Visit note: soft gripper for the filter-plug lines

The customer makes small porous filter plugs and plates for a large vehicle maker, which asks for a lower price every year. Suction cups leak on these parts and hard grippers chip them. They need a small soft finger gripper, worked by air, for their pick-and-place robots. They run about 600 stations and treat the gripper as a wear part: 10,000 a year.

What it has to do:
- Grip parts 1 to 8 mm thick, some flat and some round, weighing up to 20 g. Hold twice the part's weight without slipping.
- Reach at least 8 mm down past the top of a part.
- Leave no marks. Parts come from a drying oven at up to 100 °C.
- Run 60 cycles a minute and last one million cycles.

What it has to fit:
- The stations have hollow stems with a male M5 x 0.8 thread (ISO 16030), 4.5 mm long. The stem seals with a flat ring, 8 mm outside. Fitters tighten it to 1.5 N m at most.
- The same stem brings the air: -70 kPa vacuum, vent, or up to +80 kPa. There is no second line and no cable.
- Room below the stem: 40 mm long, and 26 mm across with the fingers spread.
- Mass 10 g at most, as the stems are lightly sprung.

Money: our works cost must stay under 4 euros each, or the customer goes back to cups and accepts the drops. Tooling may cost 15,000 euros in all.

We are a rubber moulding shop and buy in our metal parts. One person does all the assembly, beside other work, so there is no time for fiddly builds.

---

**What the part asks of a fingertip**

A 20 g part weighs 0.2 N, so holding it twice over takes 0.4 N of friction. I assume a friction coefficient of 0.8 for toothed silicone. Two fingers then need 0.4 / (2 x 0.8) = 0.25 N each. The hard case is the 1 mm plate, because the fingers spend most of their travel bending before they touch it. The other load cases are +80 kPa inside, -70 kPa trying to flatten the body, and 1.5 N m from the fitter.

**One chamber that moves both fingers**

1. *Two jaws.* Three would centre round plugs better, but they cannot close squarely on a 1 mm plate.

2. *A cup whose floor works the jaws.* The jaws stand at the rim of a domed floor. Vacuum draws the floor up and the jaws swing in. Pressure pushes it down and they spread. Vented, the rubber returns to its moulded shape.
   - The alternative is two hollow bending fingers. In 26 mm, a 10 mm gap and 2 mm of spread a side leave 6 mm per finger. Walls of 1.2 mm then leave a chamber 3.6 mm deep and perhaps 6 mm wide, so +80 kPa gives only 0.08 x 21.6 = 1.7 N.
   - The cup's chamber is 15.2 mm across, so -70 kPa gives 0.07 x 181 = 12.7 N.
   - A piston with hinged fingers adds sliding seals, pins and assembly time. The cost aim rules it out.

3. *Two pieces.* These are one rubber moulding and one threaded insert. The rubber is spring, hinge, seal and finger at once, which serves the 4 euro aim.

**Jaws long enough, but no longer**

4. *Length 13 mm, gap 10 mm.* The dome hangs 3 mm below the rim and the web between the jaws another 0.1 mm, so with the air vented a part can enter 9.9 mm. An 11 mm jaw would leave 7.9 mm and miss the 8 mm target. More length would cost tip force. The gap leaves 1 mm a side round the thickest part.

5. *Travel.* Each jaw turns about the middle of the wall, 8.55 mm off the axis. The tips meet after 24 degrees. At +80 kPa each jaw spreads about 9 degrees, or 13 x sin 9° = 2 mm.

6. *Force.* I estimate 0.48 N a tip, square to the jaw, at -70 kPa on a nearly shut grip, which is 0.48 x 13 = 6.2 N mm a jaw. On a 1 mm plate the tilted tip is only about 11 mm below the hinge, so the need is 0.25 x 11 = 2.8 N mm, plus 0.2 x 8 = 1.6 N mm because the doubled weight also pulls the jaws open. The rest of the diaphragm's force goes into bending rubber.

7. *Section.* The jaws are 5 mm wide and about 4.2 mm thick behind the gripping face. Above the teeth a relief thins them to about 3.2 mm at the sides. With 0.6 N at the tip, 7.25 mm away, bending stress there is 6 x 4.35 / (5 x 3.2²) = 0.5 MPa, against some 8 MPa at break for such silicone. Whether it lasts a million bends is to be tested.

8. *Gripping faces.* Six teeth at 0.9 mm pitch hold porous surfaces, though on a thin plate the jaws tilt and only the lowest teeth touch. The faces are hollow to a 10 mm radius, about 0.3 mm deep, which centres round plugs.

9. *Ribs.* Four ribs, 1.1 mm thick, carry the dome's tilt into the jaws and steady them sideways.

**A floor that gives before the wall does**

10. *Dome 1.2 mm, wall 1.9 mm.* Bending stiffness goes with thickness cubed, so the wall is (1.9 / 1.2)³ = 4 times stiffer. With a wall as thin as the floor, far more of the vacuum's work would go into squeezing the cup. A much thicker wall would resist the jaws, because their hinge lies in it. At +80 kPa the wall's hoop stress is 0.08 x 15.2 / (2 x 1.9) = 0.32 MPa, and the dome, as part of a sphere, carries 0.08 x 15.9 / (2 x 1.2) = 0.53 MPa.

11. *Room above the dome.* There is 9.8 mm between the dome and the insert. I expect 6.5 mm of stroke at full vacuum, so the air passage stays open.

12. *Silicone, 50 Shore A.* Good to about 200 °C, it takes 100 °C parts continuously and stays springy. Polyurethane wears better but softens and ages at that heat.

**Holding a metal thread in soft rubber**

13. *Aluminium 6061-T6 insert.* It holds about 1.15 cm³ of metal. That is 3.1 g in aluminium and 9.8 g in brass, which would break the 10 g limit once the rubber is added. In plastic the thread is the trouble: 1.5 N m on M5 pulls with about 1500 / (0.2 x 5) = 1,500 N. Over 35 mm² of thread that is 43 MPa in shear, too near the strength of common engineering plastics.

14. *Fitted after moulding.* The core that forms a 15.2 mm chamber could never leave through an M5 thread, so the insert cannot be moulded in.

15. *Three separate duties.*
   - A hexagon, 12 mm across flats, carries torque. With the round head it offers about 330 mm² of bond, so 1.5 N m gives 1500 / (6 x 330) = 0.76 MPa. I specify an adhesive of at least 2 MPa.
   - The sleeve's lip snaps over the hexagon's corners and holds the insert while the adhesive cures.
   - An 11.8 mm barb stretches a 10.4 mm throat. It seals the air and keeps adhesive out of the chamber.

16. *Port.* The M5 thread is 6 mm deep for the 4.5 mm stem, and a 4.2 mm bore runs on as the air passage. The 12 mm face takes the 8 mm ring.

**Making 40 a day**

- **Jaw body:** compression moulded, then post-cured. Ten thousand a year is 40 a working day. Even at ten minutes a heat, one cavity does that in under seven hours. Injection of liquid silicone would save minutes we do not need and put a cold-runner mould and dosing unit against the tooling budget.
- **What the mould asks:** the halves part through both jaws, leaving a fine seam on the jaws' backs. They also meet down the middle of the gripping faces, where the mould must shut tightest, as round plugs touch there. The hollow faces and leaning ribs are slight undercuts, and the rubber yields to release them. A one-piece core forms chamber, throat and pocket, so no flash crosses the seal. The throat stretches 46% as the core comes out.
- **Port insert:** turned from 12 mm hexagon bar, so the flats come free. Thread, barb and sealing face are cut in one chucking and run true. Tumbling removes the burrs.
- **Bought:** the finished port insert, heat-curing silicone adhesive and its primer. Stem, ring, tube and valves belong to the station.

**Assembly and service**

1. Trim and post-cure the body, then wash its seat.
2. Degrease and prime the insert. Screw it onto a vented stud that masks its face and thread.
3. Wet the pocket and the insert's head and hexagon with adhesive.
4. Push the insert in from above, flats to flats, until the lip snaps over and the face is flush.
5. Wipe, and cure 30 minutes at 150 °C with the port open.
6. Leak-test under vacuum and at +80 kPa, then close the jaws on a 6 mm pin.

In service the whole gripper is unscrewed and replaced. Hold it by the sleeve, never by the jaws.

**Check against the visit note**

| Target | Verdict |
|---|---|
| Parts 1 to 8 mm | 8 mm met by the 10 mm gap; a 1 mm plate needs about 21 degrees of swing, expected by -25 kPa and to be tested |
| 20 g held twice over | To be tested; about 2.8 times expected on a 1 mm plate, as the weight also drags the jaws open |
| 8 mm reach | Met when vented, 9.9 mm; full +80 kPa pushes the dome down about 2 mm and leaves little to spare, so reach when fully spread is to be tested |
| No marks, 100 °C | Silicone suits both; marking to be tested |
| 60 cycles a minute | To be tested; a full swing of 33 degrees at an expected 200 degrees a second takes 0.17 s |
| One million cycles | To be tested |
| M5 stem, 8 mm ring | Met |
| 1.5 N m | 0.76 MPa on a 2 MPa bond; to be tested |
| -70 to +80 kPa | To be tested; the wall should stay round to about -90 kPa |
| 40 mm long | Met, 33 mm at rest and about 33.4 mm with the jaws spread |
| 26 mm across, spread | About 23 mm expected; to be tested |
| 10 g | 6 to 7 g estimated; weigh the first pieces |
| 4 euros; 15,000 euros of tooling | Not costed; served by two pieces, one compression mould and hexagon bar. Quotes for insert and mould, material and our own minutes must be added up before release |
| One person, no fiddly build | Not shown; one push joins the pieces, but priming, gluing and testing 40 a day must be timed |

Some weak spots stay open, and the customer must be asked about the first four. The part drops if vacuum fails: can the station's valve trap the vacuum? The chamber is closed, so good vacuum does not prove that a part is held: can the station sense the part? Only the station's regulator limits the spread: is it capped at +80 kPa? Nothing on the thread sets the jaws' direction, so the station must let the stem itself be turned and locked: does it? Thicker walls or harder rubber quickly eat into the grip: 0.1 mm and 5 Shore together bring the expected margin down to about two, the target itself. The jaw body's drawing needs limits for both before release.

design.py (build123d, millimetres) builds the pieces and their assembly, and ends with product, the parts list, where each made piece names the folder of its shop programs. Its other words: bodies: what moves as one, the first standing still; joins: how the copies of a body hold; order: each copy with the way it comes from, and how far; show: about six seconds of the product at work; stands: false if it is held, hung or bolted down; mounted: what a wall, door or bench holds; part_of: the larger machine; limbs: a latch, tab or flap that bends as part of its piece; yearly: how many are made in a year; spec: the ratings, loads, sizes and flows of such a product; drives: what moves each axis; tools: tool points with their payload; tolerances: datums, sizes and fits that matter, by piece.

FILE: design.py
"""Soft gripper: a silicone cup with two jaws on its domed floor, plugged by an aluminium port insert.

Vacuum at the port draws the dome in and swings the jaws shut, pressure spreads them, and the rubber springs back when vented.
"""

import math

from build123d import *


LENGTH = 33
WIDTH = 19
JAW_LENGTH = 13
GAP = 10

# Cup: sleeve, flare, bulge and dome
SLEEVE_D = 17.2
TOP_R = 0.8
FLARE_FROM, FLARE_TO = 17.5, 22
FLARE_R = 10
RIM_R = 1
DOME_RISE = 3
SEAM_WIDTH, SEAM_PROUD = 0.25, 0.05

# Air chamber; the dome is thinner than the wall, so it gives way first
CHAMBER_WALL = 1.9  # it hinges easily with the jaws, and stays round to -90 kPa
DOME_WALL = 1.2
CHAMBER_R, THROAT_R = 1, 3

# Jaws, and the web that ties them across the dome
JAW_WIDTH = 5
TIP_R = 2
EDGE_R = 0.4
ROOT_R = 0.4
RELIEF_R = 2.9
RELIEF_WIDTH = 12
WEB_PROUD = 0.1
FACE_R = 10  # hollow gripping faces centre a round part
TEETH = 6
TOOTH_PITCH = 0.9
TOOTH_LAND = 0.4
TOOTH_DEPTH = 0.35

# Root ribs, one on each side of each jaw
RIB_X = 7.2
RIB_TIP_Z = 7
RIB_THICK = 1.1
RIB_SKEW = 18
RIB_SLOPE = 30
RIB_ROOT_R = 0.3

# Insert, turned from hexagon bar: a round head, a hexagon key, a neck and a sealing barb
INSERT_D = 12
INSERT_EDGE = 0.15
HEAD_LENGTH = 1.5  # the sleeve's lip snaps over the key's corners here
KEY_FLATS, KEY_CORNERS, KEY_LENGTH = 12, 13.5, 6.5  # the bar's own flats, with the corners turned round
NECK_D, NECK_LENGTH = 10, 1.3  # it clears the throat, and takes the surplus adhesive
BARB_D, BARB_LAND = 11.8, 1.2
LEAD_IN, LEAD_ANGLE = 1.5, 30  # the nose is smaller than the throat that it spreads

# Seat in the sleeve: a mouth and a hexagon pocket with room for adhesive, then the throat that grips the barb
MOUTH_D = 12.2
GLUE_GAP = 0.2  # a side, round the key
BARB_GRIP = 0.7  # a side, 20% of the wall; at +80 kPa the barb still presses with 0.2 MPa
SEAT_R = 0.3

# Port: M5 x 0.8 to ISO 16030, mounting and air inlet in one; the user's fitting seals on the insert's face, at 1.5 N m at most.
PORT_D, PORT_PITCH = 5, 0.8
PORT_DEPTH = 6  # the tap drill runs on through as the air passage

# Work: each jaw bends about the middle of the wall, where the dome joins it.
# In 50 Shore A the tips meet at about -25 kPa. At -70 kPa and a friction of 0.8 they hold the payload 2.8 times over on a
# 1 mm plate, and twice with walls 0.1 thicker and rubber 5 Shore harder
FLEX_WIDTH = 11.4  # the band of the dome that tilts with the jaws and their ribs
OPENING = 9  # degrees at the highest pressure
HIGHEST_BAR = 0.8
GRIP_NEWTONS, PEAK_NEWTONS = 0.48, 0.6  # each tip at -70 kPa, nearly shut and on a part of 10 mm
PAYLOAD_KG = 0.02
JAW_SPEED = 200  # degrees a second

# Corners of the cup's outline, as (radius, height)
RIM = (WIDTH / 2, JAW_LENGTH)
FLARE = (WIDTH / 2, FLARE_FROM), (SLEEVE_D / 2, FLARE_TO)
TOP = (SLEEVE_D / 2, LENGTH)

CROWN_Z = JAW_LENGTH - DOME_RISE
DOME_R = ((WIDTH / 2) ** 2 + DOME_RISE**2) / (2 * DOME_RISE)
DOME_CENTRE_Z = CROWN_Z + DOME_R
WEB_R = DOME_R + WEB_PROUD
RELIEF_X = RELIEF_WIDTH / 2 - RELIEF_R
RELIEF_Z = DOME_CENTRE_Z - math.sqrt((WEB_R + RELIEF_R) ** 2 - RELIEF_X**2)
CHAMBER_D = WIDTH - 2 * CHAMBER_WALL
THROAT_D = BARB_D - 2 * BARB_GRIP
KEY_END = HEAD_LENGTH + KEY_LENGTH
BARB_AT = KEY_END + NECK_LENGTH
INSERT_LENGTH = BARB_AT + BARB_LAND + LEAD_IN
TAP_DRILL = PORT_D - PORT_PITCH
LEAD_SLOPE = math.tan(math.radians(LEAD_ANGLE))
KEY_LEAD = (KEY_CORNERS - BARB_D) / 2 / LEAD_SLOPE
HINGE_X = (WIDTH - CHAMBER_WALL) / 2
TIP_INSET = HINGE_X - GAP / 2
CLOSING = math.degrees(math.asin(HINGE_X / math.hypot(TIP_INSET, JAW_LENGTH)) - math.atan2(TIP_INSET, JAW_LENGTH))  # the tips meet on the axis


def corners(sketch, *points):
    """The corners of a sketch that lie nearest to the given points."""
    return [sketch.vertices().sort_by_distance(point)[0] for point in points]


def cup_section():
    """Half section of the cup's outside."""
    with BuildSketch() as section:
        with BuildLine():
            Polyline(RIM, *FLARE, TOP, (0, LENGTH), (0, CROWN_Z))
            RadiusArc((0, CROWN_Z), RIM, -DOME_R)
        make_face()
        fillet(corners(section, TOP), TOP_R)
        fillet(corners(section, *FLARE), FLARE_R)
        fillet(corners(section, RIM), RIM_R)
    return Plane.XZ * section.sketch


def chamber_section():
    """Half section of the air chamber, the throat and the mouth."""
    inner_r, floor_z = DOME_R - DOME_WALL, LENGTH - KEY_END
    pole = (0, CROWN_Z + DOME_WALL)
    floor = (CHAMBER_D / 2, DOME_CENTRE_Z - math.sqrt(inner_r**2 - (CHAMBER_D / 2) ** 2))
    flare = (CHAMBER_D / 2, FLARE_FROM), (THROAT_D / 2, LENGTH - INSERT_LENGTH)
    shoulder = (THROAT_D / 2, floor_z), (MOUTH_D / 2, floor_z)
    with BuildSketch() as section:
        with BuildLine():
            Polyline(floor, *flare, *shoulder, (MOUTH_D / 2, LENGTH), (0, LENGTH), pole)
            RadiusArc(pole, floor, -inner_r)
        make_face()
        fillet(corners(section, floor), CHAMBER_R)
        fillet(corners(section, *flare), THROAT_R)
        fillet(corners(section, shoulder[0]), SEAT_R)
    return Plane.XZ * section.sketch


def key(gap=0):
    """The insert's hexagon, below its face at z = 0; with a gap all round, the pocket for it."""
    r = KEY_CORNERS / 2 + gap
    with BuildPart() as hexagon:
        with BuildSketch(Plane.XZ):
            Polygon((0, -HEAD_LENGTH), (0, -KEY_END), (BARB_D / 2 + gap, -KEY_END), (r, KEY_LEAD - KEY_END), (r, -HEAD_LENGTH), align=None)
        revolve(axis=Axis.Z)
        with BuildSketch():
            RegularPolygon(KEY_FLATS / 2 + gap, 6, major_radius=False)
        extrude(amount=-INSERT_LENGTH, mode=Mode.INTERSECT)
    return hexagon.part


def hollow():
    """All that the mould's core forms."""
    with BuildPart() as room:
        revolve(chamber_section(), Axis.Z)
        with Locations((0, 0, LENGTH)):
            add(key(GLUE_GAP))
    return room.part


def tooth_cutter():
    """The hollow of one gripping face, with the grooves between its teeth."""
    axis_x = GAP / 2 - math.sqrt(FACE_R**2 - (JAW_WIDTH / 2) ** 2)
    with BuildPart() as cutter:
        with BuildSketch(Plane.XZ.shift_origin((axis_x, 0, 0))):
            Rectangle(FACE_R, RELIEF_Z, align=Align.MIN)
            with Locations([(FACE_R, TOOTH_LAND / 2 + (k + 0.5) * TOOTH_PITCH) for k in range(TEETH - 1)]):
                SlotOverall(2 * TOOTH_DEPTH, TOOTH_PITCH - TOOTH_LAND)
        revolve(axis=Axis((axis_x, 0, 0), (0, 0, 1)))
        split(bisect_by=Plane.YZ)
    return cutter.part


def jaw_pair():
    """Both jaws and their web; the backs carry on the bulge's cylinder."""
    with BuildPart() as jaws:
        with BuildSketch(Plane.XZ) as blank:
            Rectangle(WIDTH / 2, (JAW_LENGTH + FLARE_FROM) / 2, align=Align.MIN)
            fillet(corners(blank, (WIDTH / 2, 0)), TIP_R)
        revolve(axis=Axis.Z)
        Box(2 * WIDTH, JAW_WIDTH, 2 * LENGTH, mode=Mode.INTERSECT)
        with BuildSketch(Plane.XZ):
            Rectangle(GAP, 2 * RELIEF_Z)
            Polygon((-RELIEF_X, RELIEF_Z), (RELIEF_X, RELIEF_Z), (0, DOME_CENTRE_Z), align=None)
            with Locations((0, DOME_CENTRE_Z)):
                Circle(WEB_R, mode=Mode.SUBTRACT)
            with Locations((-RELIEF_X, RELIEF_Z), (RELIEF_X, RELIEF_Z)):
                Circle(RELIEF_R)
        extrude(amount=JAW_WIDTH, both=True, mode=Mode.SUBTRACT)
        side_edges = jaws.faces().filter_by(Plane.XZ).edges().filter_by_position(Axis.Z, 0, JAW_LENGTH)
        fillet([edge for edge in side_edges if not math.isclose(abs(edge.center().X), GAP / 2)], EDGE_R)
        with PolarLocations(0, 2):
            add(tooth_cutter(), mode=Mode.SUBTRACT)
    return jaws.part


def root_ribs():
    """Four gussets that carry the dome's tilt into the jaws; each leans in toward the middle."""
    plane = Pos(RIB_X, JAW_WIDTH / 2, RIB_TIP_Z) * Rot(Z=RIB_SKEW) * Plane.YZ.location
    slope = math.tan(math.radians(RIB_SLOPE))
    sunk, height = -2 * RIB_THICK, JAW_LENGTH - RIB_TIP_Z
    with BuildPart() as ribs:
        with BuildSketch(plane):
            Polygon((sunk * slope, sunk), (height * slope, height), (sunk * slope, height), align=None)
        extrude(amount=RIB_THICK / 2, both=True)
        fillet(ribs.edges().group_by(SortBy.LENGTH)[-1], EDGE_R)
        mirror(about=Plane.XZ)
        mirror(about=Plane.YZ)
    return ribs.part


def seam():
    """The parting seam: up each jaw's back, over the cup and across the top rim."""
    with BuildPart() as ridge:
        with BuildSketch(Plane.XZ):
            with BuildLine():
                FilletPolyline((WIDTH / 2, TIP_R), *FLARE, TOP, (MOUTH_D / 2 + SEAM_PROUD, LENGTH), radius=[FLARE_R, FLARE_R, TOP_R])
            trace(line_width=2 * SEAM_PROUD)
        extrude(amount=SEAM_WIDTH / 2, both=True)
        mirror(about=Plane.YZ)
    return ridge.part


def skin():
    """The moulding's outside, before the core hollows it; jaws, web and ribs blend into the dome."""
    with BuildPart() as solid:
        revolve(cup_section(), Axis.Z)
        add(jaw_pair())
        fillet(solid.edges(Select.NEW), ROOT_R)
        add(root_ribs())
        fillet(solid.edges(Select.NEW), RIB_ROOT_R)
        add(seam())
    return solid.part


def make_jaw_body():
    """The tips stand on z = 0."""
    # Drawn as moulded: the throat overlaps the barb, which really swells the sleeve by 0.4 a side where the flare begins
    with BuildPart() as body:
        add(skin())
        add(hollow(), mode=Mode.SUBTRACT)
    return body.part


def make_port_insert():
    """The sealing face lies at z = 0."""
    head, neck, barb = INSERT_D / 2, NECK_D / 2, BARB_D / 2
    with BuildPart() as insert:
        with BuildSketch(Plane.XZ) as section:
            Polygon((0, 0), (0, -INSERT_LENGTH), (barb - LEAD_IN * LEAD_SLOPE, -INSERT_LENGTH), (barb, LEAD_IN - INSERT_LENGTH),
                    (barb, -BARB_AT), (neck, -BARB_AT), (neck, -HEAD_LENGTH), (head, -HEAD_LENGTH), (head, 0), align=None)
            chamfer(corners(section, (head, 0), (barb, -BARB_AT)), INSERT_EDGE)
        revolve(axis=Axis.Z)
        add(key())
        CounterSinkHole(PORT_D / 2, PORT_D / 2 + INSERT_EDGE, PORT_DEPTH, 90)
        Hole(TAP_DRILL / 2)
    return insert.part


def jaw_limb(name, side):
    """A jaw bends together with its ribs and its half of the diaphragm."""
    x0, x1 = sorted((0, side * WIDTH))
    return {"name": name, "of": "Jaw body-1", "box": [[x0, -FLEX_WIDTH / 2, -1], [x1, FLEX_WIDTH / 2, JAW_LENGTH]],
            "at": [side * HINGE_X, 0, JAW_LENGTH], "axis": [0, side, 0], "range": [-OPENING, CLOSING]}


if __name__ == "__main__":
    assembly = Compound(children=[
        Location((0, 0, 0)) * make_jaw_body(),  # Jaw body-1
        Location((0, 0, LENGTH)) * make_port_insert(),  # Port insert-1
    ])

JAWS = {"left jaw": -1, "right jaw": 1}
SEALING_FACE = [(PORT_D + INSERT_D) / 4, 0, 0]
SEALING_LAND = [BARB_D / 2, 0, -BARB_AT - BARB_LAND / 2]

product = {
    "name": "Pneumatic silicone soft finger gripper",
    "yearly": 10000,
    "pieces": {
        "Jaw body": {"folder": "jaw_body", "material": "silicone", "finish": "#b45a5a rubber"},
        "Port insert": {"folder": "port_insert", "material": "aluminium 6061-T6", "finish": "aluminium",
                        "threads": [{"male": False, "d": PORT_D, "pitch": PORT_PITCH, "from": [0, 0, 0], "to": [0, 0, -PORT_DEPTH]}]},
    },
    "bodies": {"cup": ["Jaw body-1", "Port insert-1"]},
    # The lip snaps over the key, and the barb seals and keeps air and adhesive apart. The key takes the fitting's torque, bedded with
    # the head in silicone adhesive of 2 MPa or more: 330 mm2 of bond, under 0.8 MPa at 1.5 N m with no help from the flats
    "joins": [["Port insert-1", "Jaw body-1", "snap"], ["Port insert-1", "Jaw body-1", "glue"]],
    "limbs": [jaw_limb(name, side) for name, side in JAWS.items()],
    # The supply is the host's air line, -70 to +80 kPa; the gripper has no valve, cable, board or sensor.
    "drives": [{"joint": name, "by": ["Jaw body-1", name], "rated": GRIP_NEWTONS * JAW_LENGTH / 1000,
                "peak": PEAK_NEWTONS * JAW_LENGTH / 1000, "speed": JAW_SPEED} for name in JAWS],
    "tools": [{"on": "Jaw body-1", "at": [0, 0, TEETH * TOOTH_PITCH / 2], "payload_kg": PAYLOAD_KG}],
    # Pocket and primed insert are wetted with adhesive; the insert is pushed in flush on a stud that masks its face and thread,
    # flats to flats, then wiped and cured for 30 min at 150 C
    "order": [{"put": ["Jaw body-1"]}, {"put": ["Port insert-1"], "from": [0, 0, 1], "travel": INSERT_LENGTH + 2}],
    "show": [{"move": dict.fromkeys(JAWS, angle), "seconds": seconds} for angle, seconds in
             [(-OPENING, 0.8), (CLOSING, 1.2), (CLOSING, 0.6), (-OPENING, 1), (CLOSING, 1), (CLOSING, 0.4), (0, 1)]],
    "stands": False,
    "mounted": ["Port insert-1"],
    "part_of": "pick-and-place robot",
    "tolerances": {"Port insert": {"general": "ISO 2768-mK", "datums": [SEALING_FACE, SEALING_LAND],
                                   "features": [{"at": SEALING_FACE, "place": 0.05, "ra": 1.6},
                                                {"at": SEALING_LAND, "size": "h10", "ra": 1.6}]}},
    "spec": {
        "size": [WIDTH, WIDTH, LENGTH],
        "grams": 6,
        "mates": [["Port insert-1", f"M{PORT_D}"]],
        "loads": [{"in": "Jaw body-1", "bar": HIGHEST_BAR}],
        "flows": [{"of": "air", "bar": HIGHEST_BAR, "in": [0, 0, LENGTH - 1], "out": [0, 0, JAW_LENGTH], "bore": 3}],
    },
}
